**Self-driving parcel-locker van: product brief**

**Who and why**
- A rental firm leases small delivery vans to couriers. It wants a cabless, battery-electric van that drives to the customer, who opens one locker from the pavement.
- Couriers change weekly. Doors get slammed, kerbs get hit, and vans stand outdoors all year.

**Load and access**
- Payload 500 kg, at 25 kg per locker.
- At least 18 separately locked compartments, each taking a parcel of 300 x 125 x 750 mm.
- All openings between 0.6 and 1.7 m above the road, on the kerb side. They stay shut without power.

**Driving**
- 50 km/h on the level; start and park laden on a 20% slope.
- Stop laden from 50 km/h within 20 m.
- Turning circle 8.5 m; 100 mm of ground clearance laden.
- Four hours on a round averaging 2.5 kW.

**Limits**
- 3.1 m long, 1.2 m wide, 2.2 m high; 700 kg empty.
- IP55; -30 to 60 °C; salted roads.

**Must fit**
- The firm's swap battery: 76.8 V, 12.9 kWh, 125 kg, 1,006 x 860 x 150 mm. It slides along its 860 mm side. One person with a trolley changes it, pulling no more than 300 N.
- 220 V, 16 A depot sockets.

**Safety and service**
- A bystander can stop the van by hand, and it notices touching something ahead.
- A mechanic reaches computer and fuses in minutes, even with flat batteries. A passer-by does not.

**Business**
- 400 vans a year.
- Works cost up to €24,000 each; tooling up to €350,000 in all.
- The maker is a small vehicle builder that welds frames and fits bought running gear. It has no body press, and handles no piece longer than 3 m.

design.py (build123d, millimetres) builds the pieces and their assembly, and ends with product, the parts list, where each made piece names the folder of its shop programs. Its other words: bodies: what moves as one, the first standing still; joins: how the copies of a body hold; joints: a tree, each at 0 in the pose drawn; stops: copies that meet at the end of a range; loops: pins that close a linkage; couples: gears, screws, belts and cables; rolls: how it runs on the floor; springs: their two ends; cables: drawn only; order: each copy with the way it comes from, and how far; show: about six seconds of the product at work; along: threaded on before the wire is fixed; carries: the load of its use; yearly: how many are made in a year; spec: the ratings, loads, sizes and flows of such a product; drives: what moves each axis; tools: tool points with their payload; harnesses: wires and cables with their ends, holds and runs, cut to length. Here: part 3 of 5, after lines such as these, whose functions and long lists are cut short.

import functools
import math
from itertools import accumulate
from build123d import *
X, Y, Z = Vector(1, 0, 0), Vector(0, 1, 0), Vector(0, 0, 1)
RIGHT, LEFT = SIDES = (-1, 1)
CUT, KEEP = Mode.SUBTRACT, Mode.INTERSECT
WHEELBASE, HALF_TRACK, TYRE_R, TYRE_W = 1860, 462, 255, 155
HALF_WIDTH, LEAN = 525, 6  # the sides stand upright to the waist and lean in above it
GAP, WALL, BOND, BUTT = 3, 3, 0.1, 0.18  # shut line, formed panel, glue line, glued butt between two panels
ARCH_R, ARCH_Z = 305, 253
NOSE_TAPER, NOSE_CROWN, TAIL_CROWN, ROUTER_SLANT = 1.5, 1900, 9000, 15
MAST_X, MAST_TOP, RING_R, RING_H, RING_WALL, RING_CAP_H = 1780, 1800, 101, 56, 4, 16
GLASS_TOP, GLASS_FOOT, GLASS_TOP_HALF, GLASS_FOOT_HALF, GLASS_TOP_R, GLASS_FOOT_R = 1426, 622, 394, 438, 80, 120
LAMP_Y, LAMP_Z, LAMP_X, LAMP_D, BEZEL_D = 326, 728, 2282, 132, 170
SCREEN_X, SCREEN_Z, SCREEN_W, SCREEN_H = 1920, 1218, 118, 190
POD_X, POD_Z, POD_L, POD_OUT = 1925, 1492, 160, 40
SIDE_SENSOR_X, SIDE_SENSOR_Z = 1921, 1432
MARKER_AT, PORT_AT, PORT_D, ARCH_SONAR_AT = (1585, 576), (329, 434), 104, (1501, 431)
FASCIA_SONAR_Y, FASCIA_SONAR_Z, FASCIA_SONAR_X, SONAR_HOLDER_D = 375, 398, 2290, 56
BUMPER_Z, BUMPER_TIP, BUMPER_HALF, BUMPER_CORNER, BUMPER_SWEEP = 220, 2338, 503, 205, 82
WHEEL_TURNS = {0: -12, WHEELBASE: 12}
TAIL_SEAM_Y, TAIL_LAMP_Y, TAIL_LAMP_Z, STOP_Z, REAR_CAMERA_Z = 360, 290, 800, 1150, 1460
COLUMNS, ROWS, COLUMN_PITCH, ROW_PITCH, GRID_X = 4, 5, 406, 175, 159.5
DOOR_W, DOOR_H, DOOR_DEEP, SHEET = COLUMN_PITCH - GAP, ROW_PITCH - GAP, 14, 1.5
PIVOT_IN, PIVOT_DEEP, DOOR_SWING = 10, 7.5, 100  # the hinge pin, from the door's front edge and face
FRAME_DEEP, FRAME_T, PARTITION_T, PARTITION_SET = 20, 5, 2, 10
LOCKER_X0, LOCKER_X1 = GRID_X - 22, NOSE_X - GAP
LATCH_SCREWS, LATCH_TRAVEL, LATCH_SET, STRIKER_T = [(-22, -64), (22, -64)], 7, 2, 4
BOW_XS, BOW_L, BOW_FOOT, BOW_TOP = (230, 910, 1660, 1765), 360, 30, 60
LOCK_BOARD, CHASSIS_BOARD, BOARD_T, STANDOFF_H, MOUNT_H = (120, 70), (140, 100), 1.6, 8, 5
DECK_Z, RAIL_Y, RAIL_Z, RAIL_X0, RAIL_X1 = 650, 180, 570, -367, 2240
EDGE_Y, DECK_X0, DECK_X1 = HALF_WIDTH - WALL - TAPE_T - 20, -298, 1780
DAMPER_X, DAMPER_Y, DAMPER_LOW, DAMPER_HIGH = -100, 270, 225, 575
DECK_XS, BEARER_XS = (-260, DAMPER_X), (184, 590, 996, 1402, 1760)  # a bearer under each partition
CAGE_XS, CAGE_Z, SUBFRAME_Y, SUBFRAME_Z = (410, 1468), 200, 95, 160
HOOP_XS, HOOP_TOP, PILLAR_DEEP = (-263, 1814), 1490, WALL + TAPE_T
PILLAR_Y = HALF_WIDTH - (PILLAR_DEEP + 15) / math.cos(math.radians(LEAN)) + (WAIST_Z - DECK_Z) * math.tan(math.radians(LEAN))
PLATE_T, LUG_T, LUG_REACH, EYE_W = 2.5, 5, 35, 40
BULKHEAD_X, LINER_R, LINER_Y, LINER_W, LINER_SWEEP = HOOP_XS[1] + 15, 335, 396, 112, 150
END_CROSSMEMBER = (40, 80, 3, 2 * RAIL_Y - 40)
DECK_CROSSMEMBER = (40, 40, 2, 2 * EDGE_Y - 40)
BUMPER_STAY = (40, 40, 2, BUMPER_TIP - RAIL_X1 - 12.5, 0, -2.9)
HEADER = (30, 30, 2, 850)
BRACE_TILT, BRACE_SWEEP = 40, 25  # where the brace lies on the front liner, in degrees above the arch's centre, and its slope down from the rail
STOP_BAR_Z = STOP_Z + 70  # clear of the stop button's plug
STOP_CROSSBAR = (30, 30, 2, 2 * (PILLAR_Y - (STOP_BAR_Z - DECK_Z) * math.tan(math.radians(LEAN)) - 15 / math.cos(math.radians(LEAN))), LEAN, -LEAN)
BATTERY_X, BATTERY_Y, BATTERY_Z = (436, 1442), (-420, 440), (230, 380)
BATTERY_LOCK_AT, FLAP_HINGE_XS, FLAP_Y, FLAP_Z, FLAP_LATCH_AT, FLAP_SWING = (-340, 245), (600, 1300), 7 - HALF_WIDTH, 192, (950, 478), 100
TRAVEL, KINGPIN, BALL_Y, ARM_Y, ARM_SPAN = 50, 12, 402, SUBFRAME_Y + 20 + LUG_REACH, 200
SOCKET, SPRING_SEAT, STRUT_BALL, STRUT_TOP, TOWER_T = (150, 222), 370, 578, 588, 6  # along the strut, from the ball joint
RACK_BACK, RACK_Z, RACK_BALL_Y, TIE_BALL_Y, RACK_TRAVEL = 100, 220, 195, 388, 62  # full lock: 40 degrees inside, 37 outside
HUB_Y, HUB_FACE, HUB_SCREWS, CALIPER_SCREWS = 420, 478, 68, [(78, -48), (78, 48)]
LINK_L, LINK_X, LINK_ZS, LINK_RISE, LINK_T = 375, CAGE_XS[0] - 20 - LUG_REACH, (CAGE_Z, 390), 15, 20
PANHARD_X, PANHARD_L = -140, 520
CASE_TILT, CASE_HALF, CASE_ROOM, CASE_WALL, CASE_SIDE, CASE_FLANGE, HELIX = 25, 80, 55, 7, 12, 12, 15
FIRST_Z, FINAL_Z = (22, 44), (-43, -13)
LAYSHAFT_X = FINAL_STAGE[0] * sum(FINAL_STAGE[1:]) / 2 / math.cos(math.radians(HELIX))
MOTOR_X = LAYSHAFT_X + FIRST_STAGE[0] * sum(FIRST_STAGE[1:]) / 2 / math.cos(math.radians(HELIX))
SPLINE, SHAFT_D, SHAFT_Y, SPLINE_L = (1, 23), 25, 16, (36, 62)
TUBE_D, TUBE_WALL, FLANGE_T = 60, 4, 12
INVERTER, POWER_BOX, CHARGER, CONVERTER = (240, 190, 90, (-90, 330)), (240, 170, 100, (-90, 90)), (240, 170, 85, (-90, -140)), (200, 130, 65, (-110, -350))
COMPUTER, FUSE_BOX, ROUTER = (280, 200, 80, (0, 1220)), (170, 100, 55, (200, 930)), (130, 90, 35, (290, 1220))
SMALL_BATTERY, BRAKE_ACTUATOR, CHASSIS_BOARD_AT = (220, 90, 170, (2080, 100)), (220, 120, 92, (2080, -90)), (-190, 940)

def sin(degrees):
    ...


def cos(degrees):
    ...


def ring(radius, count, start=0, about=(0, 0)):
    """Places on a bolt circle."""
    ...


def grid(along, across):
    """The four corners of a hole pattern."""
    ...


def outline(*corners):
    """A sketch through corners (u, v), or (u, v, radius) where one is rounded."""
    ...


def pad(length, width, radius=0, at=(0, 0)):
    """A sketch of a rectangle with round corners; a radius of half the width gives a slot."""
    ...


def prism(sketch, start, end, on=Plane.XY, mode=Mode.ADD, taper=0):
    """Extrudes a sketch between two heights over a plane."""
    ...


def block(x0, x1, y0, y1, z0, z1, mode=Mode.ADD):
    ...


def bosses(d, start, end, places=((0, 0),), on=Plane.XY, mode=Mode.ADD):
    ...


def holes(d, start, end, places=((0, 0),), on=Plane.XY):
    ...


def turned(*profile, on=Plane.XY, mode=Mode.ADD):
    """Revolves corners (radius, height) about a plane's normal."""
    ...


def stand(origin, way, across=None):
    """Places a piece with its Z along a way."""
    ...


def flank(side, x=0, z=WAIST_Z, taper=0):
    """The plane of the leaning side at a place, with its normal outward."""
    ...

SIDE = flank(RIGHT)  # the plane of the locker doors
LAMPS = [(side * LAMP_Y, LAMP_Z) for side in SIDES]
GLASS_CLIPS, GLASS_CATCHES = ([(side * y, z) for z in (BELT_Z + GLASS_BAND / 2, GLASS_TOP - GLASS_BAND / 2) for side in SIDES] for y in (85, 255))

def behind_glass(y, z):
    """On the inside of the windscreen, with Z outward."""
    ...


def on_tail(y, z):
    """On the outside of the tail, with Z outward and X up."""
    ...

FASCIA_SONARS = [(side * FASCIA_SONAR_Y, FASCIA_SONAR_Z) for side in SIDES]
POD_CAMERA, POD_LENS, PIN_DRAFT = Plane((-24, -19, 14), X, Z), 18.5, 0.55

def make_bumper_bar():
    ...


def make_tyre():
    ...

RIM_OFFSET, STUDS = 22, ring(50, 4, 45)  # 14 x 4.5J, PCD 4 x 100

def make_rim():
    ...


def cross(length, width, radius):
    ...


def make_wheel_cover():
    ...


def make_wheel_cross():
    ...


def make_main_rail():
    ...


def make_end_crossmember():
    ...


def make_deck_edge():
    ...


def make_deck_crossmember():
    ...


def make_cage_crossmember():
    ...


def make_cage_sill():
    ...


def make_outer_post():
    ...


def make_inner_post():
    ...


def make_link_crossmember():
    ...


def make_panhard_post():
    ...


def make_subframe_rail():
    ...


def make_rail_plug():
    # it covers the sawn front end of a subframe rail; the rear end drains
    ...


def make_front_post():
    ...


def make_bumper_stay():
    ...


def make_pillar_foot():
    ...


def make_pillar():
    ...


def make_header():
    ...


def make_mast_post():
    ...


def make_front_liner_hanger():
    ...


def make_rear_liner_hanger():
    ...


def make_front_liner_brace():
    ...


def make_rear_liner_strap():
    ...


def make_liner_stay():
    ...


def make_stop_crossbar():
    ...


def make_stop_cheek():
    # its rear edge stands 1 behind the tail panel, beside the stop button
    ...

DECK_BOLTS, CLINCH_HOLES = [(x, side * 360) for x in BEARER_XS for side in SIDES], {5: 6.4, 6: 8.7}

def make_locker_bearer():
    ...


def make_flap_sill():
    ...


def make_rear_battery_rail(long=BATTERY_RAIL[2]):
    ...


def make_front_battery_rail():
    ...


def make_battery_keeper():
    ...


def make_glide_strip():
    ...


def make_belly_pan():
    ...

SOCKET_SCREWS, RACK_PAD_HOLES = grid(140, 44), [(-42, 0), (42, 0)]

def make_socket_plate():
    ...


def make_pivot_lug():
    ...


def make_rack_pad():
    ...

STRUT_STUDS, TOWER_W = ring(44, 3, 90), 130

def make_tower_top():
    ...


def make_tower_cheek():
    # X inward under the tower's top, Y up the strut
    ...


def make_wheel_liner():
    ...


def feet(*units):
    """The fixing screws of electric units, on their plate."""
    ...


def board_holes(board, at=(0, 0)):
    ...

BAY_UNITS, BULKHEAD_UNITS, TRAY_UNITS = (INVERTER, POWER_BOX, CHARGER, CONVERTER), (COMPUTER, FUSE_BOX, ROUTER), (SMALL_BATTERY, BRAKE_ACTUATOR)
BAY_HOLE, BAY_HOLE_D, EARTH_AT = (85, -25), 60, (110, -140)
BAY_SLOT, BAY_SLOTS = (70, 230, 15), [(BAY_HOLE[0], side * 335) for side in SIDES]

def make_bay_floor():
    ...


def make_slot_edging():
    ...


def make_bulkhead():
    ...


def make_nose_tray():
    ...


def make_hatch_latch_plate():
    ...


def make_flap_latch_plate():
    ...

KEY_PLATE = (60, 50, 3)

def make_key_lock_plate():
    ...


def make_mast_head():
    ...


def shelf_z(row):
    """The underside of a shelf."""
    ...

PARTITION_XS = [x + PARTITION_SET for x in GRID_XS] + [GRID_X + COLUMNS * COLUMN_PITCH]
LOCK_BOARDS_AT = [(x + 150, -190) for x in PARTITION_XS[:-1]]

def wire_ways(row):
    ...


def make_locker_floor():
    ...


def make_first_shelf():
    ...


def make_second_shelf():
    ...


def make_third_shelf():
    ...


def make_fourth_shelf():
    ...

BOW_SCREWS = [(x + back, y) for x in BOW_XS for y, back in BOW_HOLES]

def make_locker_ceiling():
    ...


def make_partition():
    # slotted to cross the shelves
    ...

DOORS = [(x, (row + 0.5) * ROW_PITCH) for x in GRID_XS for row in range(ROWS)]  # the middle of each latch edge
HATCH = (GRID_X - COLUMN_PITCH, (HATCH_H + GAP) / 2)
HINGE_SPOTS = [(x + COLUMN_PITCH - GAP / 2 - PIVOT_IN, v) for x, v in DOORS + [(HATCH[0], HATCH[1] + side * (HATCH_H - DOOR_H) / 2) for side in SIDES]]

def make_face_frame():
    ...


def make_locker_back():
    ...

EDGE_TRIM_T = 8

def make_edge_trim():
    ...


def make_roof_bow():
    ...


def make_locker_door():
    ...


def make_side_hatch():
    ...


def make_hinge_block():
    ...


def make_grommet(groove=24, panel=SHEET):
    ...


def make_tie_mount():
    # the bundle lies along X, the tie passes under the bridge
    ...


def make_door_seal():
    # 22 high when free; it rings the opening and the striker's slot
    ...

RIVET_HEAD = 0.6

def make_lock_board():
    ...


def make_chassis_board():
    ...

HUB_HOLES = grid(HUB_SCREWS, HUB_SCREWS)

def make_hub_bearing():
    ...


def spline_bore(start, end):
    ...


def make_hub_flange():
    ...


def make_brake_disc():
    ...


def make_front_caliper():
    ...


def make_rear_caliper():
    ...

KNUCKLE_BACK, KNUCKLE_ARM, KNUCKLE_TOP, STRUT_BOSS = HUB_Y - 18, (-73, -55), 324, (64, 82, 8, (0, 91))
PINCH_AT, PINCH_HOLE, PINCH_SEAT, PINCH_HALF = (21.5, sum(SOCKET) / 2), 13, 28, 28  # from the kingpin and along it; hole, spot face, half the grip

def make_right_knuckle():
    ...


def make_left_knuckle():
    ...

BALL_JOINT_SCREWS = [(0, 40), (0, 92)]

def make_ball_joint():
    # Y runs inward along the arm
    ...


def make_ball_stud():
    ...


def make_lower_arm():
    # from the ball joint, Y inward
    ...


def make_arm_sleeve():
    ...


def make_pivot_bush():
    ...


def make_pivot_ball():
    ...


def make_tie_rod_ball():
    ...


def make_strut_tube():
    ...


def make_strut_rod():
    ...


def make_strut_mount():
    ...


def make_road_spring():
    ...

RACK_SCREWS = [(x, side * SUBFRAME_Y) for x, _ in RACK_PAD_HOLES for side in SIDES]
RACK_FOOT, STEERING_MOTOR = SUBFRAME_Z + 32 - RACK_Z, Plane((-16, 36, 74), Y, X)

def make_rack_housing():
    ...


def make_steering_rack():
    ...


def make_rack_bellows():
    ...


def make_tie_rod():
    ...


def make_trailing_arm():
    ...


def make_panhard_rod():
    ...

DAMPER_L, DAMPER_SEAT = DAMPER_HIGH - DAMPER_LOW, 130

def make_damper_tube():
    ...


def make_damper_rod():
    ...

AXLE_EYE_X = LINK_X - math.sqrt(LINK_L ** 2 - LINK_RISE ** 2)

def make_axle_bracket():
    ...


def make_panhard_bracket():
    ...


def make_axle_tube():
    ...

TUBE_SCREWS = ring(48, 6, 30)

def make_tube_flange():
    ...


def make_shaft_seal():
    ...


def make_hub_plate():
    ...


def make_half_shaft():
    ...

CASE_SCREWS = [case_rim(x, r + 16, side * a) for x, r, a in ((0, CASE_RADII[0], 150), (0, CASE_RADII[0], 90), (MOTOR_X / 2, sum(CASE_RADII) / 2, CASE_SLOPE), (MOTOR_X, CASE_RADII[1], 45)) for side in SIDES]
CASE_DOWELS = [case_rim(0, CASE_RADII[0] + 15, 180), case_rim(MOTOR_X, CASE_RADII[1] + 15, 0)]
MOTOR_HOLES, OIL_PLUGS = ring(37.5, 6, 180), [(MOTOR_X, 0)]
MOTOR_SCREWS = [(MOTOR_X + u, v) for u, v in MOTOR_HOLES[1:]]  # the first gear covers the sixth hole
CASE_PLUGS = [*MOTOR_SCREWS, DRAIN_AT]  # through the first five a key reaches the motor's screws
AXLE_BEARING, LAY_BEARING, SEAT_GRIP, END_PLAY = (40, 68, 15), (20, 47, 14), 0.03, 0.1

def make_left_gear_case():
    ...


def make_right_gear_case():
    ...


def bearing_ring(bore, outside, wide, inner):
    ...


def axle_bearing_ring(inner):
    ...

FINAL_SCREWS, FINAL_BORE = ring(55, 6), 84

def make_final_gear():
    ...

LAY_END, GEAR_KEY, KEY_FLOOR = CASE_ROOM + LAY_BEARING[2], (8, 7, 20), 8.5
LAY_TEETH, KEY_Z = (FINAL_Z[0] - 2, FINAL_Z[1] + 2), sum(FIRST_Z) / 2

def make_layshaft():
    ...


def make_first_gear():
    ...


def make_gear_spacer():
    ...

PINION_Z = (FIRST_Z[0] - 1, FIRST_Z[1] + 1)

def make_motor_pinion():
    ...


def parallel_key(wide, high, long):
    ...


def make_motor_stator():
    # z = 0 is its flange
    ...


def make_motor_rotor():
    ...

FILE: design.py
def make_differential_case():
    end = CASE_ROOM + AXLE_BEARING[2]
    with BuildPart() as case:
        turned((13, -end), (20.01, -end), (20.01, -CASE_ROOM), (24, -CASE_ROOM), (24, -53), (66, -53), (66, FINAL_Z[0]), (41.98, FINAL_Z[0]), (41.98, 42), (24, 53), (24, CASE_ROOM), (20.01, CASE_ROOM), (20.01, end), (13, end),
               (13, 52), (18.05, 52), (18.05, 30), (35, 30), (35, -30), (18.05, -30), (18.05, -52), (13, -52))
        prism(pad(44, 40, 12, (0, 8)), -50, 50, Plane.XZ, CUT)
        bosses(14, -40, 40, on=Plane.YZ)  # cross pin with both planet bevels
        for side in SIDES:
            turned((0, side * 22), (14, side * 22), (21, side * 32), (0, side * 32), on=Plane.YZ)
        holes(8, -53, FINAL_Z[0], FINAL_SCREWS)
    return case.part


def make_side_gear():
    with BuildPart() as gear:
        turned((0, 14.5), (21.5, 14.5), (32, 22), (32, 29.9), (18, 29.9), (18, 51.5), (0, 51.5))
        spline_bore(SHAFT_Y, 52)
    return gear.part


# ======== Supply and electric units
def make_traction_battery():
    (x0, x1), (y0, y1), (z0, z1) = BATTERY_X, BATTERY_Y, BATTERY_Z
    middle = (x0 + x1) / 2
    with BuildPart() as battery:
        prism(pad(x1 - x0, y1 - y0, 12, (middle, (y0 + y1) / 2)), z0, z1 - 8)
        prism(pad(x1 - x0 - 40, y1 - y0 - 40, 20, (middle, (y0 + y1) / 2)), z1 - 8, z1, taper=30)
        for side in SIDES:
            prism(pad(150, 80, 16, (middle + side * 280, y0)) - pad(122, 56, 6, (middle + side * 280, y0)), 300, 316)  # handles
        holes(12, x1 - 16, x1, [BATTERY_LOCK_AT], Plane.YZ)
        block(middle - 45.5, middle + 45.5, y1 - 21, y1, 284.5, 325.5, CUT)  # blind-mate plug
    return battery.part


SOCKET_DEEP = EDGE_Y - 15 - BATTERY_Y[1]


def make_battery_socket():
    with BuildPart() as socket:
        prism(pad(156, 60, 6), 0, 4)
        prism(pad(120, 60, 6), 0, SOCKET_DEEP)
        prism(pad(90, 40, 4), SOCKET_DEEP, SOCKET_DEEP + 20, taper=3)
        holes(5.5, 0, 4, SOCKET_SCREWS)
    return socket.part


def make_battery_lock():
    with BuildPart() as lock:
        turned((5.03, 0), (11, 0), (11, 40), (5.03, 40), (5.03, 34), (8, 34), (8, 12), (5.03, 12))
    return lock.part


def make_battery_lock_pin():
    with BuildPart() as pin:
        turned((0, -19), (4, -19), (5, -18), (5, 12), (7.9, 12), (7.9, 18), (5, 18), (5, 41), (9, 41), (9, 50), (15, 54), (15, 62, 4), (0, 62))
    return pin.part


def make_charging_inlet():
    with BuildPart() as inlet:
        turned((0, -50), (28, -50), (28, -3), (60, -3), (60, 0), (0, 0))
    return inlet.part


def make_charging_cap():
    with BuildPart() as cap:
        turned((0, 0), (PORT_D / 2, 0), (PORT_D / 2, 7, 2), (0, 8))
    return cap.part


SOCKET_H, SOCKET_SIZES = 8, {"SB175": (33, 62), "SB50": (24, 42), "Deutsch": (22, 26), "M23": (32, 32), "M12": (18, 18), "SMA": (10, 10), "USB-C": (10, 16), "ring": (24, 84), "fitting": (12, 12)}
SOCKETS = {
    INVERTER: {"inverter supply": ("SB175", 55, -60), "phases": ("ring M8", 88, 15), "resolver": ("Deutsch 8", 86, 78), "inverter control": ("Deutsch 4", 46, 78)},
    POWER_BOX: {"battery in": ("SB175", 66, 45), "traction out": ("SB175", -10, 45), "battery bus": ("Deutsch 4", 28, 62), "charge in": ("SB50", 66, -50), "converter feed": ("Deutsch 2", -10, -60),
                "power box control": ("Deutsch 6", 26, -30)},
    CHARGER: {"charger out": ("SB50", 66, 45), "mains in": ("M23 3", 66, -45)},
    CONVERTER: {"converter in": ("Deutsch 2", 30, 40), "converter out": ("SB50", 55, -25)},
    COMPUTER: {"computer supply": ("Deutsch 2", 104, -78), "computer bus": ("Deutsch 2", 66, -78), "locker bus": ("Deutsch 2", 66, -42), "rear camera port": ("SMA", 104, -48),
               "router port": ("M12 8", 104, -20), "lidar port": ("M12 8", 104, 10), "right radar port": ("M12 4", 66, -8), "left radar port": ("M12 4", 66, 22), "touchscreen port": ("USB-C", 104, 38),
               "right camera port": ("SMA", 66, 52), "front camera port": ("SMA", 66, 78), "left camera port": ("SMA", 104, 62), "dome camera port": ("SMA", 104, 86)},
    FUSE_BOX: {"fuse box feed": ("SB50", -50, -24), "buffer feed": ("SB50", -16, -24), "steering feed": ("SB50", 18, -24), "brake feed": ("SB50", 52, -24),
               "locker feed": ("Deutsch 2", -44, 28), "board supply": ("Deutsch 4", 0, 28), "computer feed": ("Deutsch 2", 44, 28)},
    ROUTER: {"router": ("M12 8", 0, -20)},
    SMALL_BATTERY: {"buffer": ("SB50", 60, 0)},
    BRAKE_ACTUATOR: {"right wheels": ("Deutsch 6", 44, -24), "left wheels": ("Deutsch 6", 44, 10), "brake bus": ("Deutsch 2", 76, -22), "brake supply": ("SB50", 76, 18),
                     "right front port": ("fitting", 18, -32), "right rear port": ("fitting", 18, -12), "left rear port": ("fitting", 18, 8), "left front port": ("fitting", 18, 28)}}


def socket_face(unit):
    return Plane((18 - unit[0] / 2, 0, 0), Z, -X) if unit is BRAKE_ACTUATOR else Plane.XY.offset(unit[2])


def unit_case(unit, fins=0):
    """A case with its sockets, on a flange with four holes."""
    long, wide, high, _ = unit
    prism(pad(long, wide, 5), 0, 4)
    prism(pad(long - 36, wide, 8), 0, high)
    for k in range(fins):
        y = (k + 1) * wide / (fins + 1) - wide / 2
        block(-long / 2, long / 2 - 90, y - 4, y + 4, high - 20, high, CUT)
    for plug, u, v in SOCKETS[unit].values():
        prism(pad(*SOCKET_SIZES[plug.split()[0]], 3, (u, v)), 0, SOCKET_H, socket_face(unit))
    holes(5.5, 0, 4, grid(long - 16, wide - 24))


def make_inverter():
    with BuildPart() as inverter:
        unit_case(INVERTER, 13)
    return inverter.part


def make_power_box():
    with BuildPart() as box:
        unit_case(POWER_BOX)
        prism(pad(44, 70, 8, (-60, 0)), POWER_BOX[2], POWER_BOX[2] + 28, taper=6)  # service disconnect
    return box.part


def make_charger():
    with BuildPart() as charger:
        unit_case(CHARGER, 11)
    return charger.part


def make_converter():
    with BuildPart() as converter:
        unit_case(CONVERTER, 8)
    return converter.part


def make_computer():
    with BuildPart() as computer:
        unit_case(COMPUTER, 13)
    return computer.part


def make_fuse_box():
    with BuildPart() as box:
        unit_case(FUSE_BOX)
    return box.part


def make_router():
    with BuildPart() as router:
        unit_case(ROUTER)
        bosses(10, -ROUTER[1] / 2 - 110, 0, [(-28, 20), (28, 20)], Plane.XZ)  # aerials
    return router.part


def make_small_battery():
    with BuildPart() as battery:
        unit_case(SMALL_BATTERY)
    return battery.part


def make_brake_actuator():
    high = BRAKE_ACTUATOR[2]
    with BuildPart() as actuator:
        unit_case(BRAKE_ACTUATOR)
        turned((0, high), (42, high), (42, high + 70, 8), (0, high + 70), on=Plane((42, 0, 0)))  # motor
        prism(pad(70, 90, 14, (-48, 0)), high, high + 50, taper=4)  # reservoir
        bosses(38, high + 50, high + 64, [(-48, 0)])
    return actuator.part


def make_stop_button():
    with BuildPart() as button:
        turned((0, -40), (11, -40), (11, 0), (15, 0), (15, 11), (9, 11), (9, 20), (20, 22), (20, 36, 6), (0, 39))
    return button.part


# ======== Fasteners
SPANNER = {6: 10, 8: 13, 10: 16, 12: 18, 16: 22}


def hexagon(flats):
    return outline(*ring(flats / 2 / cos(30), 6))


def socket_screw(d, long):
    head = {5: 8.5, 6: 10, 8: 13, 10: 16}[d]
    with BuildPart() as screw:
        turned((0, -long), (d / 2 - 0.5, -long), (d / 2, 0.5 - long), (d / 2, 0), (head / 2, 0), (head / 2, d), (0, d))
        prism(hexagon({5: 4, 6: 5, 8: 6, 10: 8}[d]), d / 2, d, mode=CUT)
    return screw.part


def button_screw(d, long):
    head = {3: 5.7, 4: 7.6, 5: 9.5, 6: 10.5, 10: 17.5}[d]
    with BuildPart() as screw:
        turned((0, -long), (d / 2 - 0.4, -long), (d / 2, 0.4 - long), (d / 2, 0), (head / 2, 0), (head / 2, 0.1 * d), (0.4 * d, 0.55 * d), (0, 0.55 * d))
        prism(hexagon(0.625 * d), 0.15 * d, d, mode=CUT)
    return screw.part


def tapping_screw(d, long):
    with BuildPart() as screw:
        turned((0, -long), (0.1 * d, -long), (d / 2, 0.8 * d - long), (d / 2, 0), (0.95 * d, 0), (0.95 * d, 0.48 * d), (0.62 * d, 0.83 * d), (0, 0.83 * d))
        prism(cross(d, 0.2 * d, 0), 0.4 * d, d, mode=CUT)
    return screw.part


def clinch_nut(d):
    shank, (body, high) = CLINCH_HOLES[d] / 2, {5: (4.35, 2), 6: (5.5, 4)}[d]
    with BuildPart() as nut:
        turned((d / 2, -0.9), (shank, -0.9), (shank, 0), (body, 0), (body, high), (d / 2, high))
    return nut.part


def make_rivet_nut():
    with BuildPart() as nut:
        turned((2.5, -11.9), (3.1, -11.9), (3.5, -11.5), (3.5, 0), (3.95, 0), (3.95, RIVET_HEAD), (2.8, RIVET_HEAD), (2.8, -6.4), (2.5, -6.4))
    return nut.part


def make_wheel_nut():
    with BuildPart() as nut:
        prism(hexagon(SPANNER[12]), 0, 12)
        turned((0, 0), (13, 0), (13, 1.8), (8.9, 3.6), (0, 3.6))
        holes(12, 0, 12)
    return nut.part


def make_screw_plug():
    with BuildPart() as plug:
        turned((0, -12), (7, -12), (8, -11), (8, -2.25), (6.8, -2.25), (6.8, 0), (10.5, 0), (10.5, 2.5), (10, 3), (0, 3))
        prism(hexagon(8), -4.5, 3, mode=CUT)
    return plug.part


def hex_bolt(d, long):
    with BuildPart() as bolt:
        prism(hexagon(SPANNER[d]), 0, 0.63 * d)
        turned((0, -long), (d / 2 - 0.6, -long), (d / 2, 0.6 - long), (d / 2, 0), (0, 0))
    return bolt.part


def make_strut_bolt():
    with BuildPart() as bolt:
        prism(hexagon(16), 0, 11.5)
        turned((0, -80), (4.8, -80), (6, -78.2), (6, 0), (13.3, 0), (13.3, 1.8), (7.9, 4.1), (0, 4.1))
    return bolt.part


def lock_nut(d):
    with BuildPart() as nut:
        prism(hexagon(SPANNER[d]), 0, 0.88 * d)
        bosses(1.4 * d, 0, 1.17 * d)
        holes(d, 0, 2 * d)
    return nut.part


def sleeve(outside, bore, long):
    with BuildPart() as round_part:
        bosses(outside, 0, long)
        if bore:
            holes(bore, 0, long)
    return round_part.part


# ======== Where the pieces go. Of two, the right one comes first; the rear wheels come before the front ones
FLIP, PARKED = Rot(180, 0, 0), Rot(0, 0, -90)


def at(place, spots, z=0, turn=Location()):
    """Places at spots on a plane."""
    return [place * Pos(u, v, z) * turn for u, v in spots]


def lengthwise(x, y, z):
    return stand((x, y, z), X, Y)


def crosswise(x, tube, z):
    return stand((x, tube[3] / 2, z), -Y, X)


def on_side(side, x=0, z=0, out=0):
    """On the upright part of a side, with Z outward."""
    return stand((x, side * (HALF_WIDTH + out), z), Y * side, X * -side)


HUBS = [stand((x, 0, TYRE_R), Y * side, X) for x in (0, WHEELBASE) for side in SIDES]
TURNED_HUBS = [hub * Rot(0, 0, side * WHEEL_TURNS[x]) for hub, (x, side) in zip(HUBS, [(x, side) for x in (0, WHEELBASE) for side in SIDES])]
WHEELS = [hub * Pos(0, 0, HALF_TRACK) for hub in TURNED_HUBS]
BALL_JOINTS = [Pos(WHEELBASE, side * BALL_Y, SUBFRAME_Z) * Rot(0, 0, 90 + 90 * side) for side in SIDES]
STRUTS = [joint * Rot(-KINGPIN, 0, 0) for joint in BALL_JOINTS]
PINCHES = [stand((strut * Pos(0, *PINCH_AT)).position, X, Y) for strut in STRUTS]
RACK = Pos(WHEELBASE - RACK_BACK, 0, RACK_Z)
TIE_BALLS = [RACK * Pos(0, side * TIE_BALL_Y, 0) for side in SIDES]
GEAR_CASE = stand((0, 0, TYRE_R), Y, (cos(CASE_TILT), 0, sin(CASE_TILT)))
CASE_SIDES = [GEAR_CASE * FLIP, GEAR_CASE]
LAY, MOTOR = GEAR_CASE * Pos(LAYSHAFT_X, 0, 0), GEAR_CASE * Pos(MOTOR_X, 0, 0)
# Pivots: Z along the bolt, X away from the foot of the lugs
LINKS = [(RIGHT, LINK_ZS[0]), (LEFT, LINK_ZS[0]), (RIGHT, LINK_ZS[1])]
ARM_PIVOTS = [stand((WHEELBASE + end * ARM_SPAN / 2, side * ARM_Y, SUBFRAME_Z), X * end, Y * side) for side in SIDES for end in SIDES]
LINK_PIVOTS = [stand((LINK_X, side * DAMPER_Y, z), Y * side, -X) for side, z in LINKS] + [stand((PANHARD_X, RAIL_Y, TYRE_R), -X, -Z)]
AXLE_PIVOTS = [stand((AXLE_EYE_X, side * DAMPER_Y, z - LINK_RISE), Y * side, X) for side, z in LINKS] + [stand((PANHARD_X, RAIL_Y - PANHARD_L, TYRE_R), -X, Z)]
DAMPER_PIVOTS = [stand((DAMPER_X, side * DAMPER_Y, z), Y * side, -Z) for z in (DAMPER_HIGH, DAMPER_LOW) for side in SIDES]
BOLTED_PIVOTS = ARM_PIVOTS + LINK_PIVOTS + DAMPER_PIVOTS + AXLE_PIVOTS[:3]
LINK_PLACES = [stand(a.position, Plane(a).z_dir, b.position - a.position) * Pos(0, 0, -LINK_T / 2) for a, b in zip(LINK_PIVOTS, AXLE_PIVOTS)]
DAMPERS = [Pos(DAMPER_X, side * DAMPER_Y, DAMPER_LOW) for side in SIDES]
# Doors, then the hatch, then the battery flap
DOOR_PLACES = [SIDE.location * Pos(x + COLUMN_PITCH - GAP / 2, v, 0) * Rot(0, 180, 0) for x, v in DOORS + [HATCH]]
HINGES = at(SIDE.location, HINGE_SPOTS, -PIVOT_DEEP, Plane.XZ.location)
LATCHES = [SIDE.location * Pos(x + PARTITION_T / 2, v, -LATCH_SET) * Plane.YZ.location for x, v in [(x + PARTITION_SET, v) for x, v in DOORS] + [HATCH]]
LATCHES += [stand((FLAP_LATCH_AT[0], WALL - SHEET + LATCH_SET - HALF_WIDTH, FLAP_LATCH_AT[1]), X, Z)]
LATCH_WALLS = [PARTITION_T] * len(DOORS) + [PLATE_T] * 2
FLAP_HINGES = [lengthwise(x, FLAP_Y, FLAP_Z) for x in FLAP_HINGE_XS]
FLAT_PANELS = [Plane.XZ.offset(offset).location for offset in (HALF_WIDTH - WALL, -HALF_WIDTH)]
BAY, TRAY, BULKHEAD = Pos(0, 0, DECK_Z + PLATE_T), Pos(0, 0, RAIL_Z + 40 + PLATE_T), lengthwise(BULKHEAD_X + PLATE_T, 0, 0)

PLATES, UNDER = [(BAY, BAY_UNITS), (BULKHEAD, BULKHEAD_UNITS), (TRAY, TRAY_UNITS)], Pos(0, 0, -PLATE_T)
BATTERY_SOCKET = stand((sum(BATTERY_X) / 2, EDGE_Y - 15, sum(BATTERY_Z) / 2), -Y, X)
BATTERY_LOCK = lengthwise(CAGE_XS[1] - 20, *BATTERY_LOCK_AT)
BOARDS = [(Pos(*spot, shelf_z(ROWS) + STANDOFF_H), LOCK_BOARD) for spot in LOCK_BOARDS_AT] + [(BULKHEAD * Pos(*CHASSIS_BOARD_AT, STANDOFF_H - PLATE_T), CHASSIS_BOARD)]
LIDAR = Pos(MAST_X, 0, MAST_TOP)
PODS = [flank(side, POD_X, POD_Z, NOSE_TAPER).offset(BOND).location for side in SIDES]
POD_CAMERAS = [pod * Pos(POD_CAMERA.origin.X * (-1 - side), 0, 0) * POD_CAMERA.location for pod, side in zip(PODS, SIDES)]
SIDE_SENSORS = [flank(side, SIDE_SENSOR_X, SIDE_SENSOR_Z, NOSE_TAPER).offset(BOND).location for side in SIDES]
SCREEN = flank(RIGHT, SCREEN_X, SCREEN_Z, NOSE_TAPER).offset(BOND).location
HEADLAMPS = [lengthwise(LAMP_X, *spot) for spot in LAMPS]
SONAR_HOLDERS = [lengthwise(FASCIA_SONAR_X, *spot) for spot in FASCIA_SONARS]
SONARS = [holder * Pos(0, 0, 12) for holder in SONAR_HOLDERS] + [on_side(side, *ARCH_SONAR_AT) for side in SIDES]
MARKERS = [on_side(side, *MARKER_AT) for side in SIDES]
TAIL_LAMPS = [on_tail(side * TAIL_LAMP_Y, TAIL_LAMP_Z) for side in SIDES]
ROAD_CAMERAS = [lengthwise(2159, 0, GLASS_TOP + 23), on_tail(0, REAR_CAMERA_Z)]
STOP_BUTTON = on_tail(0, STOP_Z)
INLET = on_side(RIGHT, *PORT_AT, -WALL - BOND)
GLASS_STUDS = [behind_glass(*spot) for spot in GLASS_CLIPS]
GLASS_PINS = [behind_glass(*spot) for spot in GLASS_CATCHES]
CATCHES = [pin * Rot(0, 0, turn) for pin, turn in zip(GLASS_PINS, (-90, 90, 180, 180))]  # the lower two are pulled inward, the upper two downward
KEY_SEAT = Pos(RAIL_X1 + 40, -SUBFRAME_Y - BUMPER_STAY[0] / 2 - KEY_PLATE[1] / 2, BUMPER_Z - 5)
EARTH_STUD = Pos(*EARTH_AT, DECK_Z)
# Foam tape and pads: the place, and the pieces that it joins
TAPES = [(flank(side, x).location * Pos(0, v, -PILLAR_DEEP), f"Pillar-{2 * k + n}", *[f"{name}-1" for name in names]) for k, x in enumerate(HOOP_XS) for n, side, hand in ((1, RIGHT, "Right"), (2, LEFT, "Left"))
         for v, names in ((180, ["Upper nose", "Lower nose"] if k else [f"{hand} quarter"]), (620, ["Upper nose" if k else f"{hand} quarter"]))]
TAPES += [(stand((RAIL_X0, 0, RAIL_Z), -X, Z), "End crossmember-1", "Rear bumper-1")]
TAPES += [(on_side(LEFT, x, CAGE_Z, -PILLAR_DEEP) * Rot(0, 0, 90), "Cage sill-1", "Left skirt-1") for x in (690, 1190)]
PADS = [(on_side(LEFT, x, 450, -PILLAR_DEEP), f"Outer post-{n}", "Left skirt-1") for n, x in ((2, CAGE_XS[0] + 8), (4, CAGE_XS[1] - 12))]
for n, side, hand in ((1, RIGHT, "Right"), (2, LEFT, "Left")):
    TAPES += [(on_side(side, x, DECK_Z - 20, -PILLAR_DEEP) * Rot(0, 0, 90), f"Deck edge-{n}", *([f"Sill-{n}"] if x > 0 else [f"{hand} rear arch-1", "Rear bumper-1"])) for x in (DECK_X0 + 170, 440, 1010, 1590)]
    PADS += [(on_side(side, CAGE_XS[k] + by, z, -PILLAR_DEEP), f"Outer post-{n + 2 * k}", name)
             for k, by, z, name in ((0, -8, 260, f"{hand} rear arch-1"), (0, 8, 560, f"Sill-{n}"), (1, 0, 560, f"Sill-{n}"), (1, 8, 445, f"Front arch panel-{n}"), (1, 14, 360, f"Front arch panel-{n}"))]
# Tie mounts: the piece, and the place on it
MOUNTS = {
    **{name: ("Bulkhead-1", BULKHEAD * Pos(y, z) * Rot(0, 0, 90)) for name, y, z in (("spine", 0, 810), ("upper spine", 0, 1050), ("sensor tie", 40, 1420), ("feed tie", -210, 1180), ("upper feed tie", -215, 1430))},
    **{f"{name} tie": ("Locker bearer-1", stand((BEARER_XS[0], y, DECK_Z - 40), -Z, X)) for name, y in (("battery", 260), ("motor", 335), ("resolver", 385), ("inlet", -300))},
    **{f"bearer {n}": (f"Locker bearer-{n}", stand((x, BAY_HOLE[1], DECK_Z - 40), -Z, X)) for n, x in enumerate(BEARER_XS, 1)},
    **{f"{name} tie": (f"Locker bearer-{n}", stand((BEARER_XS[n - 1] - 20, y, DECK_Z - 20), -X, Y)) for name, n, y in (("flap", 3, -240), ("right sill", 5, -320), ("left sill", 5, 320))},
    **{f"{hand} arch tie": (f"Main rail-{n}", stand((1700, side * RAIL_Y, RAIL_Z - 40), -Z, Y)) for hand, n, side in (("right", 1, RIGHT), ("left", 2, LEFT))},
    **{f"{hand} axle tie": (f"Axle tube-{n}", stand((TUBE_D / 2, side * 170, TYRE_R), X, Y)) for hand, n, side in (("right", 1, RIGHT), ("left", 2, LEFT))},
    **{name: ("Nose tray-1", TRAY * Pos(x, y) * Rot(0, 0, turn)) for name, x, y, turn in (("tray", 1975, 25, 0), ("tray end", 2195, 12, 0), ("right tray", 2212, -210, 90), ("left tray", 2212, 210, 90))},
    "socket tie": ("Cage sill-1", Pos(730, EDGE_Y - 4, CAGE_Z + 20)), "post tie": ("Outer post-2", stand((CAGE_XS[0] + 20, EDGE_Y - 4, 480), X, Z)), "bay floor": ("Bay floor-1", BAY * Pos(-228, BAY_HOLE[1])),
    "tail": ("Tail panel-1", on_tail(0, 1000) * Pos(0, 0, -WALL - BOND) * FLIP), "upper tail": ("Tail panel-1", on_tail(30, 1300) * Pos(0, 0, -WALL - BOND) * FLIP),
    "ceiling tie": ("Locker ceiling-1", Pos(1700, -215, shelf_z(ROWS) + SHEET))}
for n, x in enumerate(PARTITION_XS[:-1], 1):
    MOUNTS |= {f"riser {n}-{row}": (f"Partition-{n}", stand((x + PARTITION_T / 2, wire_ways(row + 1)[0][1], shelf_z(row + 1) - 40), X, Z)) for row in range(ROWS)}
    MOUNTS[f"riser {n}-{ROWS}"] = ("Locker ceiling-1", Pos(x + 150, -300, shelf_z(ROWS) + SHEET) * Rot(0, 0, 90))
MOUNTS |= {f"{hand} {name}": ("Glazing frame-1", behind_glass(side * y, z) * Pos(0, 0, -WALL - bed) * FLIP)
           for name, y, z, bed in (("catch tie", 140, 700, 2 * BOND), ("link tie", 372, 1130, 5 * BOND)) for hand, side in (("right", RIGHT), ("left", LEFT))}
MOUNTS["key tie"] = ("Front post-1", stand((RAIL_X1, -SUBFRAME_Y, 440), X, Z))


def unit_place(plate, unit):
    return plate * Pos(*unit[3], 0)


def each(places, piece):
    return [PARKED * place * piece for place in places]


if __name__ == "__main__":
    assembly = Compound(children=[
        *each([lengthwise(RAIL_X0, side * RAIL_Y, RAIL_Z) for side in SIDES], make_main_rail()),  # Main rail
        *each([crosswise(x, END_CROSSMEMBER, RAIL_Z) for x in (RAIL_X0 + 20, RAIL_X1 - 20)], make_end_crossmember()),  # End crossmember
        *each([lengthwise(DECK_X0, side * EDGE_Y, DECK_Z - 20) for side in SIDES], make_deck_edge()),  # Deck edge
        *each([crosswise(x, DECK_CROSSMEMBER, DECK_Z - 20) for x in DECK_XS], make_deck_crossmember()),  # Deck crossmember
        *each([crosswise(x, DECK_CROSSMEMBER, DECK_Z - 20) for x in BEARER_XS], make_locker_bearer()),  # Locker bearer
        *each([stand((x, EDGE_Y + 20, CAGE_Z), -Y, X) for x in CAGE_XS], make_cage_crossmember()),  # Cage crossmember
        PARKED * lengthwise(CAGE_XS[0] + 20, EDGE_Y, CAGE_Z) * make_cage_sill(),  # Cage sill-1
        PARKED * lengthwise(CAGE_XS[0] + 20, 20 - EDGE_Y, CAGE_Z) * make_flap_sill(),  # Flap sill-1
        *each([Pos(x, side * EDGE_Y, CAGE_Z + 20) for x in CAGE_XS for side in SIDES], make_outer_post()),  # Outer post
        *each([Pos(x, side * RAIL_Y, CAGE_Z + 20) for x in CAGE_XS for side in SIDES], make_inner_post()),  # Inner post
        PARKED * stand((CAGE_XS[0], -RAIL_Y - 20, LINK_ZS[1]), -Y, X) * make_link_crossmember(),  # Link crossmember-1
        PARKED * Pos(PANHARD_X, RAIL_Y, TYRE_R + LUG_REACH) * make_panhard_post(),  # Panhard post-1
        *each([lengthwise(CAGE_XS[1] - 20, side * SUBFRAME_Y, SUBFRAME_Z) for side in SIDES], make_subframe_rail()),  # Subframe rail
        *each([lengthwise(RAIL_X1, side * SUBFRAME_Y, SUBFRAME_Z) for side in SIDES], make_rail_plug()),  # Rail plug
        *each([Pos(RAIL_X1 - 20, side * SUBFRAME_Y, SUBFRAME_Z + 20) for side in SIDES], make_front_post()),  # Front post
        *each([stand((RAIL_X1, side * SUBFRAME_Y, BUMPER_Z), X, Y * side) for side in SIDES], make_bumper_stay()),  # Bumper stay
        PARKED * Pos(0, 0, BUMPER_Z) * make_bumper_bar(),  # Bumper bar-1
        *each([lengthwise(DECK_X1, side * PILLAR_Y, DECK_Z - 15) for side in SIDES], make_pillar_foot()),  # Pillar foot
        *each([Pos(x, side * PILLAR_Y, DECK_Z) * Rot(0, 0, 90 * side) * Rot(0, -LEAN, 0) for x in HOOP_XS for side in SIDES], make_pillar()),  # Pillar
        *each([crosswise(x, HEADER, HOOP_TOP + 15) for x in HOOP_XS], make_header()),  # Header
        PARKED * Pos(BULKHEAD_X + 15, 0, HOOP_TOP) * make_mast_post(),  # Mast post-1
        PARKED * LIDAR * Pos(0, 0, -14) * make_mast_head(),  # Mast head-1
        *each([Pos(0, side * 497, ARCH_Z + LINER_R + 1) for side in SIDES], make_rear_liner_hanger()),  # Rear liner hanger
        *each([Pos(WHEELBASE, side * PILLAR_Y, ARCH_Z + LINER_R + 1) for side in SIDES], make_front_liner_hanger()),  # Front liner hanger
        *each([stand((WHEELBASE + (LINER_R + 16 - (RAIL_Z - ARCH_Z) * sin(BRACE_TILT)) / cos(BRACE_TILT), side * (RAIL_Y + 20), RAIL_Z), Y * side, (-sin(BRACE_TILT), 0, cos(BRACE_TILT)))
               * Rot(0, -BRACE_SWEEP, 0) for side in SIDES], make_front_liner_brace()),  # Front liner brace
        *each([stand((0, side * EDGE_Y, ARCH_Z), Y, -X) * Pos(0, 0, -LUG_T / 2) for side in SIDES], make_rear_liner_strap()),  # Rear liner strap
        *each([stand((x, side * (EDGE_Y - 20 - LUG_T / 2), ARCH_Z), Y * -way, X * way) * Pos(0, 0, -LUG_T / 2) for x, way in ((0, 1), (WHEELBASE, -1)) for side in SIDES], make_liner_stay()),  # Liner stay
        PARKED * stand((HOOP_XS[0], STOP_CROSSBAR[3] / 2, STOP_BAR_Z), -Y, Z) * make_stop_crossbar(),  # Stop crossbar-1
        *each([stand((0, y, 0), -Y, X) for y in (-32, 32 + LUG_T)], make_stop_cheek()),  # Stop cheek
        *each([stand((x, y, ARCH_Z), -Y, X) * Rot(0, 0, start) for x, start in ((0, 0), (WHEELBASE, 35)) for y in (-LINER_Y, LINER_Y + LINER_W)], make_wheel_liner()),  # Wheel liner
        PARKED * stand((CAGE_XS[0] + 20, 0, CAGE_Z + 20), -Y, X) * make_rear_battery_rail(),  # Rear battery rail-1
        PARKED * stand((CAGE_XS[1] - 20, 0, CAGE_Z + 20), Y, -X) * make_front_battery_rail(),  # Front battery rail-1
        *each([stand((x - 20 * side, 0, BATTERY_Z[1] + 2), Y * side, X * -side) for x, side in zip(CAGE_XS, SIDES)], make_battery_keeper()),  # Battery keeper
        *each([Pos(x, 0, BATTERY_Z[0] - 6) for x in (CAGE_XS[0] + 45, CAGE_XS[1] - 45)], make_glide_strip()),  # Glide strip
        PARKED * Pos(sum(CAGE_XS) / 2, 0, CAGE_Z - 20 - SHEET) * make_belly_pan(),  # Belly pan-1
        PARKED * BATTERY_SOCKET * Pos(0, 0, -LUG_T) * make_socket_plate(),  # Socket plate-1
        *each([pivot * Pos(0, 0, z) for pivot in BOLTED_PIVOTS[:10] for z in (-EYE_W / 2 - LUG_T, EYE_W / 2)], make_pivot_lug()),  # Pivot lug
        *each([RACK * Pos(0, side * SUBFRAME_Y, RACK_FOOT - 12) for side in SIDES], make_rack_pad()),  # Rack pad
        *each([strut * Pos(0, 0, STRUT_TOP) for strut in STRUTS], make_tower_top()),  # Tower top
        *each([strut * lengthwise(x, 0, STRUT_TOP) for strut in STRUTS for x in (-TOWER_W / 2, TOWER_W / 2 - TOWER_T)], make_tower_cheek()),  # Tower cheek
        PARKED * BAY * UNDER * make_bay_floor(),  # Bay floor-1
        PARKED * Pos(*BAY_HOLE, DECK_Z) * make_grommet(BAY_HOLE_D, PLATE_T),  # Loom grommet-1
        *each(at(BAY * UNDER, BAY_SLOTS), make_slot_edging()),  # Slot edging
        PARKED * EARTH_STUD * sleeve(6, 0, 12),  # Earth stud-1
        PARKED * EARTH_STUD * Pos(0, 0, PLATE_T + 1) * lock_nut(6),  # Earth nut-1
        PARKED * BULKHEAD * UNDER * make_bulkhead(),  # Bulkhead-1
        PARKED * TRAY * UNDER * make_nose_tray(),  # Nose tray-1
        *each([spot for plate, units in PLATES for spot in at(plate, feet(*units), -PLATE_T, FLIP)], clinch_nut(5)),  # Unit nut
        PARKED * LATCHES[-2] * UNDER * make_hatch_latch_plate(),  # Hatch latch plate-1
        PARKED * LATCHES[-1] * UNDER * make_flap_latch_plate(),  # Flap latch plate-1
        PARKED * KEY_SEAT * UNDER * make_key_lock_plate(),  # Key lock plate-1

        PARKED * RACK * make_rack_housing(),  # Steering gear-1
        PARKED * RACK * Plane.XZ.location * make_steering_rack(),  # Steering rack-1
        *each([RACK * Rot(-90 * side, 0, 0) for side in SIDES], make_rack_bellows()),  # Rack bellows
        *each([RACK * Pos(0, side * RACK_BALL_Y, 0) * Rot(0, 0, 90 * side) for side in SIDES], make_tie_rod()),  # Tie rod
        *each(TIE_BALLS, make_tie_rod_ball()),  # Tie rod ball
        *each([spot * Pos(0, 0, EYE_W / 2) for spot in TIE_BALLS], hex_bolt(12, 60)),  # Tie rod bolt
        *each(at(RACK, RACK_SCREWS, RACK_FOOT + 10), socket_screw(8, 20)),  # Rack screw
        *each(STRUTS, make_strut_tube()),  # Strut tube
        *each(STRUTS, make_strut_rod()),  # Strut rod
        *each(STRUTS, make_strut_mount()),  # Strut mount
        *each([spot for strut in STRUTS for spot in at(strut, STRUT_STUDS, STRUT_TOP + TOWER_T)], lock_nut(8)),  # Strut nut
        *each([strut * Pos(0, 0, SPRING_SEAT) for strut in STRUTS], make_road_spring()),  # Front spring
        PARKED * HUBS[2] * make_right_knuckle(),  # Right knuckle-1
        PARKED * HUBS[3] * make_left_knuckle(),  # Left knuckle-1
        *each([pinch * Pos(0, 0, PINCH_HALF) for pinch in PINCHES], make_strut_bolt()),  # Strut bolt
        *each([pinch * FLIP * Pos(0, 0, PINCH_HALF) for pinch in PINCHES], sleeve(24, 13, 2.5)),  # Pinch washer
        *each([pinch * FLIP * Pos(0, 0, PINCH_HALF + 2.5) for pinch in PINCHES], lock_nut(12)),  # Pinch nut
        *each([joint * Pos(0, 0, -5) for joint in BALL_JOINTS], make_lower_arm()),  # Lower arm
        *each(ARM_PIVOTS, make_arm_sleeve()),  # Arm sleeve
        *each(BALL_JOINTS, make_ball_joint()),  # Ball joint
        *each(BALL_JOINTS, make_ball_stud()),  # Ball stud
        *each([joint * Pos(0, 0, 40) for joint in BALL_JOINTS], lock_nut(12)),  # Ball stud nut
        *each([spot for joint in BALL_JOINTS for spot in at(joint, BALL_JOINT_SCREWS, 11)], button_screw(10, 16)),  # Ball joint screw
        *each(ARM_PIVOTS + LINK_PIVOTS + AXLE_PIVOTS, make_pivot_bush()),  # Pivot bush
        *each(ARM_PIVOTS + LINK_PIVOTS + AXLE_PIVOTS, make_pivot_ball()),  # Pivot ball
        *each([pivot * Pos(0, 0, EYE_W / 2 + LUG_T) for pivot in BOLTED_PIVOTS], hex_bolt(12, 65)),  # Pivot bolt
        *each([pivot * FLIP * Pos(0, 0, EYE_W / 2 + LUG_T) for pivot in BOLTED_PIVOTS], lock_nut(12)),  # Pivot nut
        PARKED * AXLE_PIVOTS[3] * Pos(0, 0, EYE_W / 2) * hex_bolt(12, 60),  # Panhard bolt-1

        *each(LINK_PLACES[:3], make_trailing_arm()),  # Trailing arm
        PARKED * LINK_PLACES[3] * make_panhard_rod(),  # Panhard rod-1
        *each(DAMPERS, make_damper_tube()),  # Damper tube
        *each(DAMPERS, make_damper_rod()),  # Damper rod
        *each(DAMPER_PIVOTS, make_pivot_ball()),  # Damper ball
        *each([damper * Pos(0, 0, DAMPER_SEAT) for damper in DAMPERS], make_road_spring()),  # Rear spring
        *each(HUBS[:2], make_axle_tube()),  # Axle tube
        *each([half * Pos(0, 0, CASE_HALF) for half in CASE_SIDES], make_tube_flange()),  # Tube flange
        *each([half * Pos(0, 0, CASE_HALF) for half in CASE_SIDES], make_shaft_seal()),  # Shaft seal
        *each([spot for half in CASE_SIDES for spot in at(half, TUBE_SCREWS, CASE_HALF + FLANGE_T)], socket_screw(8, 25)),  # Tube screw
        *each([hub * Pos(0, 0, HUB_Y - FLANGE_T) for hub in HUBS[:2]], make_hub_plate()),  # Hub plate
        *each([HUBS[0] * Pos(0, 0, z - side * DAMPER_Y) for side in SIDES for z in (-EYE_W / 2 - LUG_T, EYE_W / 2)], make_axle_bracket()),  # Axle bracket
        PARKED * HUBS[0] * Pos(0, 0, PANHARD_L - RAIL_Y - 12.5) * make_panhard_bracket(),  # Panhard bracket-1
        *each(TURNED_HUBS[:2], make_half_shaft()),  # Half shaft
        PARKED * CASE_SIDES[0] * make_right_gear_case(),  # Right gear case-1
        PARKED * CASE_SIDES[1] * make_left_gear_case(),  # Left gear case-1
        *each(at(CASE_SIDES[0], CASE_SCREWS, CASE_FLANGE), socket_screw(8, 25)),  # Case screw
        *each(at(GEAR_CASE, CASE_DOWELS, -10), sleeve(8, 0, 20)),  # Case dowel
        *each(at(CASE_SIDES[0], OIL_PLUGS, CASE_HALF), hex_bolt(16, 12)),  # Oil plug
        *each(at(CASE_SIDES[0], CASE_PLUGS, CASE_HALF), sleeve(20, 16.2, 1.5)),  # Plug ring
        *each(at(CASE_SIDES[0], CASE_PLUGS, CASE_HALF + 1.5), make_screw_plug()),  # Screw plug
        *each([half * Pos(0, 0, CASE_ROOM) for half in CASE_SIDES], axle_bearing_ring(False)),  # Differential bearing outer
        *each([half * Pos(0, 0, CASE_ROOM) for half in CASE_SIDES], axle_bearing_ring(True)),  # Differential bearing inner
        *each([half * Pos(LAYSHAFT_X, 0, CASE_ROOM) for half in CASE_SIDES], bearing_ring(*LAY_BEARING, False)),  # Layshaft bearing outer
        *each([half * Pos(LAYSHAFT_X, 0, CASE_ROOM) for half in CASE_SIDES], bearing_ring(*LAY_BEARING, True)),  # Layshaft bearing inner
        PARKED * GEAR_CASE * make_differential_case(),  # Differential-1
        *each(TURNED_HUBS[:2], make_side_gear()),  # Side gear
        PARKED * GEAR_CASE * make_final_gear(),  # Final gear-1
        *each(at(GEAR_CASE, FINAL_SCREWS, FINAL_Z[1]), socket_screw(8, 40)),  # Final gear screw
        PARKED * LAY * make_layshaft(),  # Layshaft-1
        PARKED * LAY * make_first_gear(),  # First gear-1
        PARKED * LAY * make_gear_spacer(),  # Gear spacer-1
        PARKED * LAY * Pos(KEY_FLOOR, 0, KEY_Z) * parallel_key(*GEAR_KEY),  # Gear key-1
        PARKED * MOTOR * Pos(0, 0, CASE_HALF) * make_motor_stator(),  # Traction motor stator-1
        PARKED * MOTOR * Pos(0, 0, CASE_HALF) * make_motor_rotor(),  # Traction motor rotor-1
        PARKED * MOTOR * make_motor_pinion(),  # Motor pinion-1
        PARKED * MOTOR * Pos(6, 0, KEY_Z) * parallel_key(6, 6, 20),  # Pinion key-1
        PARKED * MOTOR * Pos(0, 0, PINION_Z[0] - 2) * sleeve(24, 8.4, 2),  # Pinion washer-1
        PARKED * MOTOR * Pos(0, 0, PINION_Z[0] - 2) * FLIP * socket_screw(8, 20),  # Pinion screw-1
        *each(at(GEAR_CASE, MOTOR_SCREWS, CASE_ROOM, FLIP), socket_screw(8, 35)),  # Motor screw

        *each(HUBS, make_hub_bearing()),  # Hub bearing
        *each(TURNED_HUBS, make_hub_flange()),  # Hub flange
        *each([spot for hub in HUBS[:2] for spot in at(hub, HUB_HOLES + CALIPER_SCREWS, HUB_Y - FLANGE_T, FLIP)], socket_screw(10, 25)),  # Rear hub screw
        *each([spot for hub in HUBS[2:] for spot in at(hub, HUB_HOLES + CALIPER_SCREWS, KNUCKLE_BACK, FLIP)], socket_screw(10, 30)),  # Front hub screw
        *each(TURNED_HUBS, make_brake_disc()),  # Brake disc
        *each(HUBS[:2], make_rear_caliper()),  # Rear caliper
        *each(HUBS[2:], make_front_caliper()),  # Front caliper
        *each(WHEELS, make_rim()),  # Rim
        *each(WHEELS, make_tyre()),  # Tyre
        *each([spot for wheel in WHEELS for spot in at(wheel, STUDS, RIM_OFFSET + 5)], make_wheel_nut()),  # Wheel nut
        *each(WHEELS, make_wheel_cover()),  # Wheel cover
        *each(WHEELS, make_wheel_cross()),  # Wheel cross

        PARKED * make_traction_battery(),  # Traction battery-1
        PARKED * BATTERY_SOCKET * make_battery_socket(),  # Battery socket-1
        *each(at(BATTERY_SOCKET, SOCKET_SCREWS, 4), socket_screw(5, 10)),  # Socket screw
        PARKED * BATTERY_LOCK * make_battery_lock(),  # Battery lock-1
        PARKED * BATTERY_LOCK * make_battery_lock_pin(),  # Battery lock pin-1
        PARKED * unit_place(BAY, INVERTER) * make_inverter(),  # Inverter-1
        PARKED * unit_place(BAY, POWER_BOX) * make_power_box(),  # Power box-1
        PARKED * unit_place(BAY, CHARGER) * make_charger(),  # Charger-1
        PARKED * unit_place(BAY, CONVERTER) * make_converter(),  # Converter-1
        PARKED * unit_place(BULKHEAD, COMPUTER) * make_computer(),  # Computer-1
        PARKED * unit_place(BULKHEAD, FUSE_BOX) * make_fuse_box(),  # Fuse box-1
        PARKED * unit_place(BULKHEAD, ROUTER) * make_router(),  # Router-1
        PARKED * unit_place(TRAY, SMALL_BATTERY) * make_small_battery(),  # Auxiliary battery-1
        PARKED * unit_place(TRAY, BRAKE_ACTUATOR) * make_brake_actuator(),  # Brake actuator-1
        *each([spot for plate, units in PLATES for spot in at(plate, feet(*units), 4)], socket_screw(5, 10)),  # Unit screw
        *each([place for _, place in MOUNTS.values()], make_tie_mount()),  # Tie mount
        PARKED * BOARDS[-1][0] * make_chassis_board(),  # Chassis board-1

        PARKED * Pos(0, 0, shelf_z(0)) * make_locker_floor(),  # Locker floor-1
        PARKED * Pos(0, 0, shelf_z(1)) * make_first_shelf(),  # First shelf-1
        PARKED * Pos(0, 0, shelf_z(2)) * make_second_shelf(),  # Second shelf-1
        PARKED * Pos(0, 0, shelf_z(3)) * make_third_shelf(),  # Third shelf-1
        PARKED * Pos(0, 0, shelf_z(4)) * make_fourth_shelf(),  # Fourth shelf-1
        PARKED * Pos(0, 0, shelf_z(ROWS)) * make_locker_ceiling(),  # Locker ceiling-1
        *each([lengthwise(x - PARTITION_T / 2, 0, 0) for x in PARTITION_XS], make_partition()),  # Partition
        PARKED * SIDE.offset(-FRAME_DEEP - FRAME_T).location * make_face_frame(),  # Face frame-1
        PARKED * flank(LEFT, LOCKER_X1).offset(-SHEET).location * make_locker_back(),  # Locker back-1
        PARKED * SIDE.location * Pos(LOCKER_X1 - EDGE_TRIM_T, GAP / 2, -FRAME_DEEP) * Plane.YZ.location * make_edge_trim(),  # Edge trim-1
        *each([lengthwise(x, 0, shelf_z(ROWS) + SHEET) for x in BOW_XS], make_roof_bow()),  # Roof bow
        *each(at(Location(), BOW_SCREWS, shelf_z(ROWS) + 2 * SHEET), clinch_nut(5)),  # Roof nut
        *each(at(Location(), BOW_SCREWS, shelf_z(ROWS), FLIP), button_screw(5, 6)),  # Roof screw
        *each([Pos(*way, shelf_z(row)) for row in range(1, ROWS + 1) for way in wire_ways(row)], make_grommet()),  # Grommet
        *each([place for place, _ in BOARDS[:-1]], make_lock_board()),  # Lock board
        *each([spot for place, size in BOARDS for spot in at(place, board_holes(size), -STANDOFF_H)], sleeve(4.2, 3, STANDOFF_H)),  # Standoff
        *each([spot for place, size in BOARDS for spot in at(place, board_holes(size), BOARD_T)], button_screw(3, 6)),  # Board screw
        *each(at(Location(), DECK_BOLTS, DECK_Z + SHEET), clinch_nut(6)),  # Deck nut
        *each(at(Location(), DECK_BOLTS, DECK_Z - DECK_CROSSMEMBER[2], FLIP), socket_screw(6, 8)),  # Deck bolt
        *each(DOOR_PLACES[:-1], make_locker_door()),  # Locker door
        PARKED * DOOR_PLACES[-1] * make_side_hatch(),  # Side hatch-1
        *each(at(SIDE.location, DOORS), make_door_seal()),  # Door seal

        *each(HINGES, make_hinge_block()),  # Hinge block
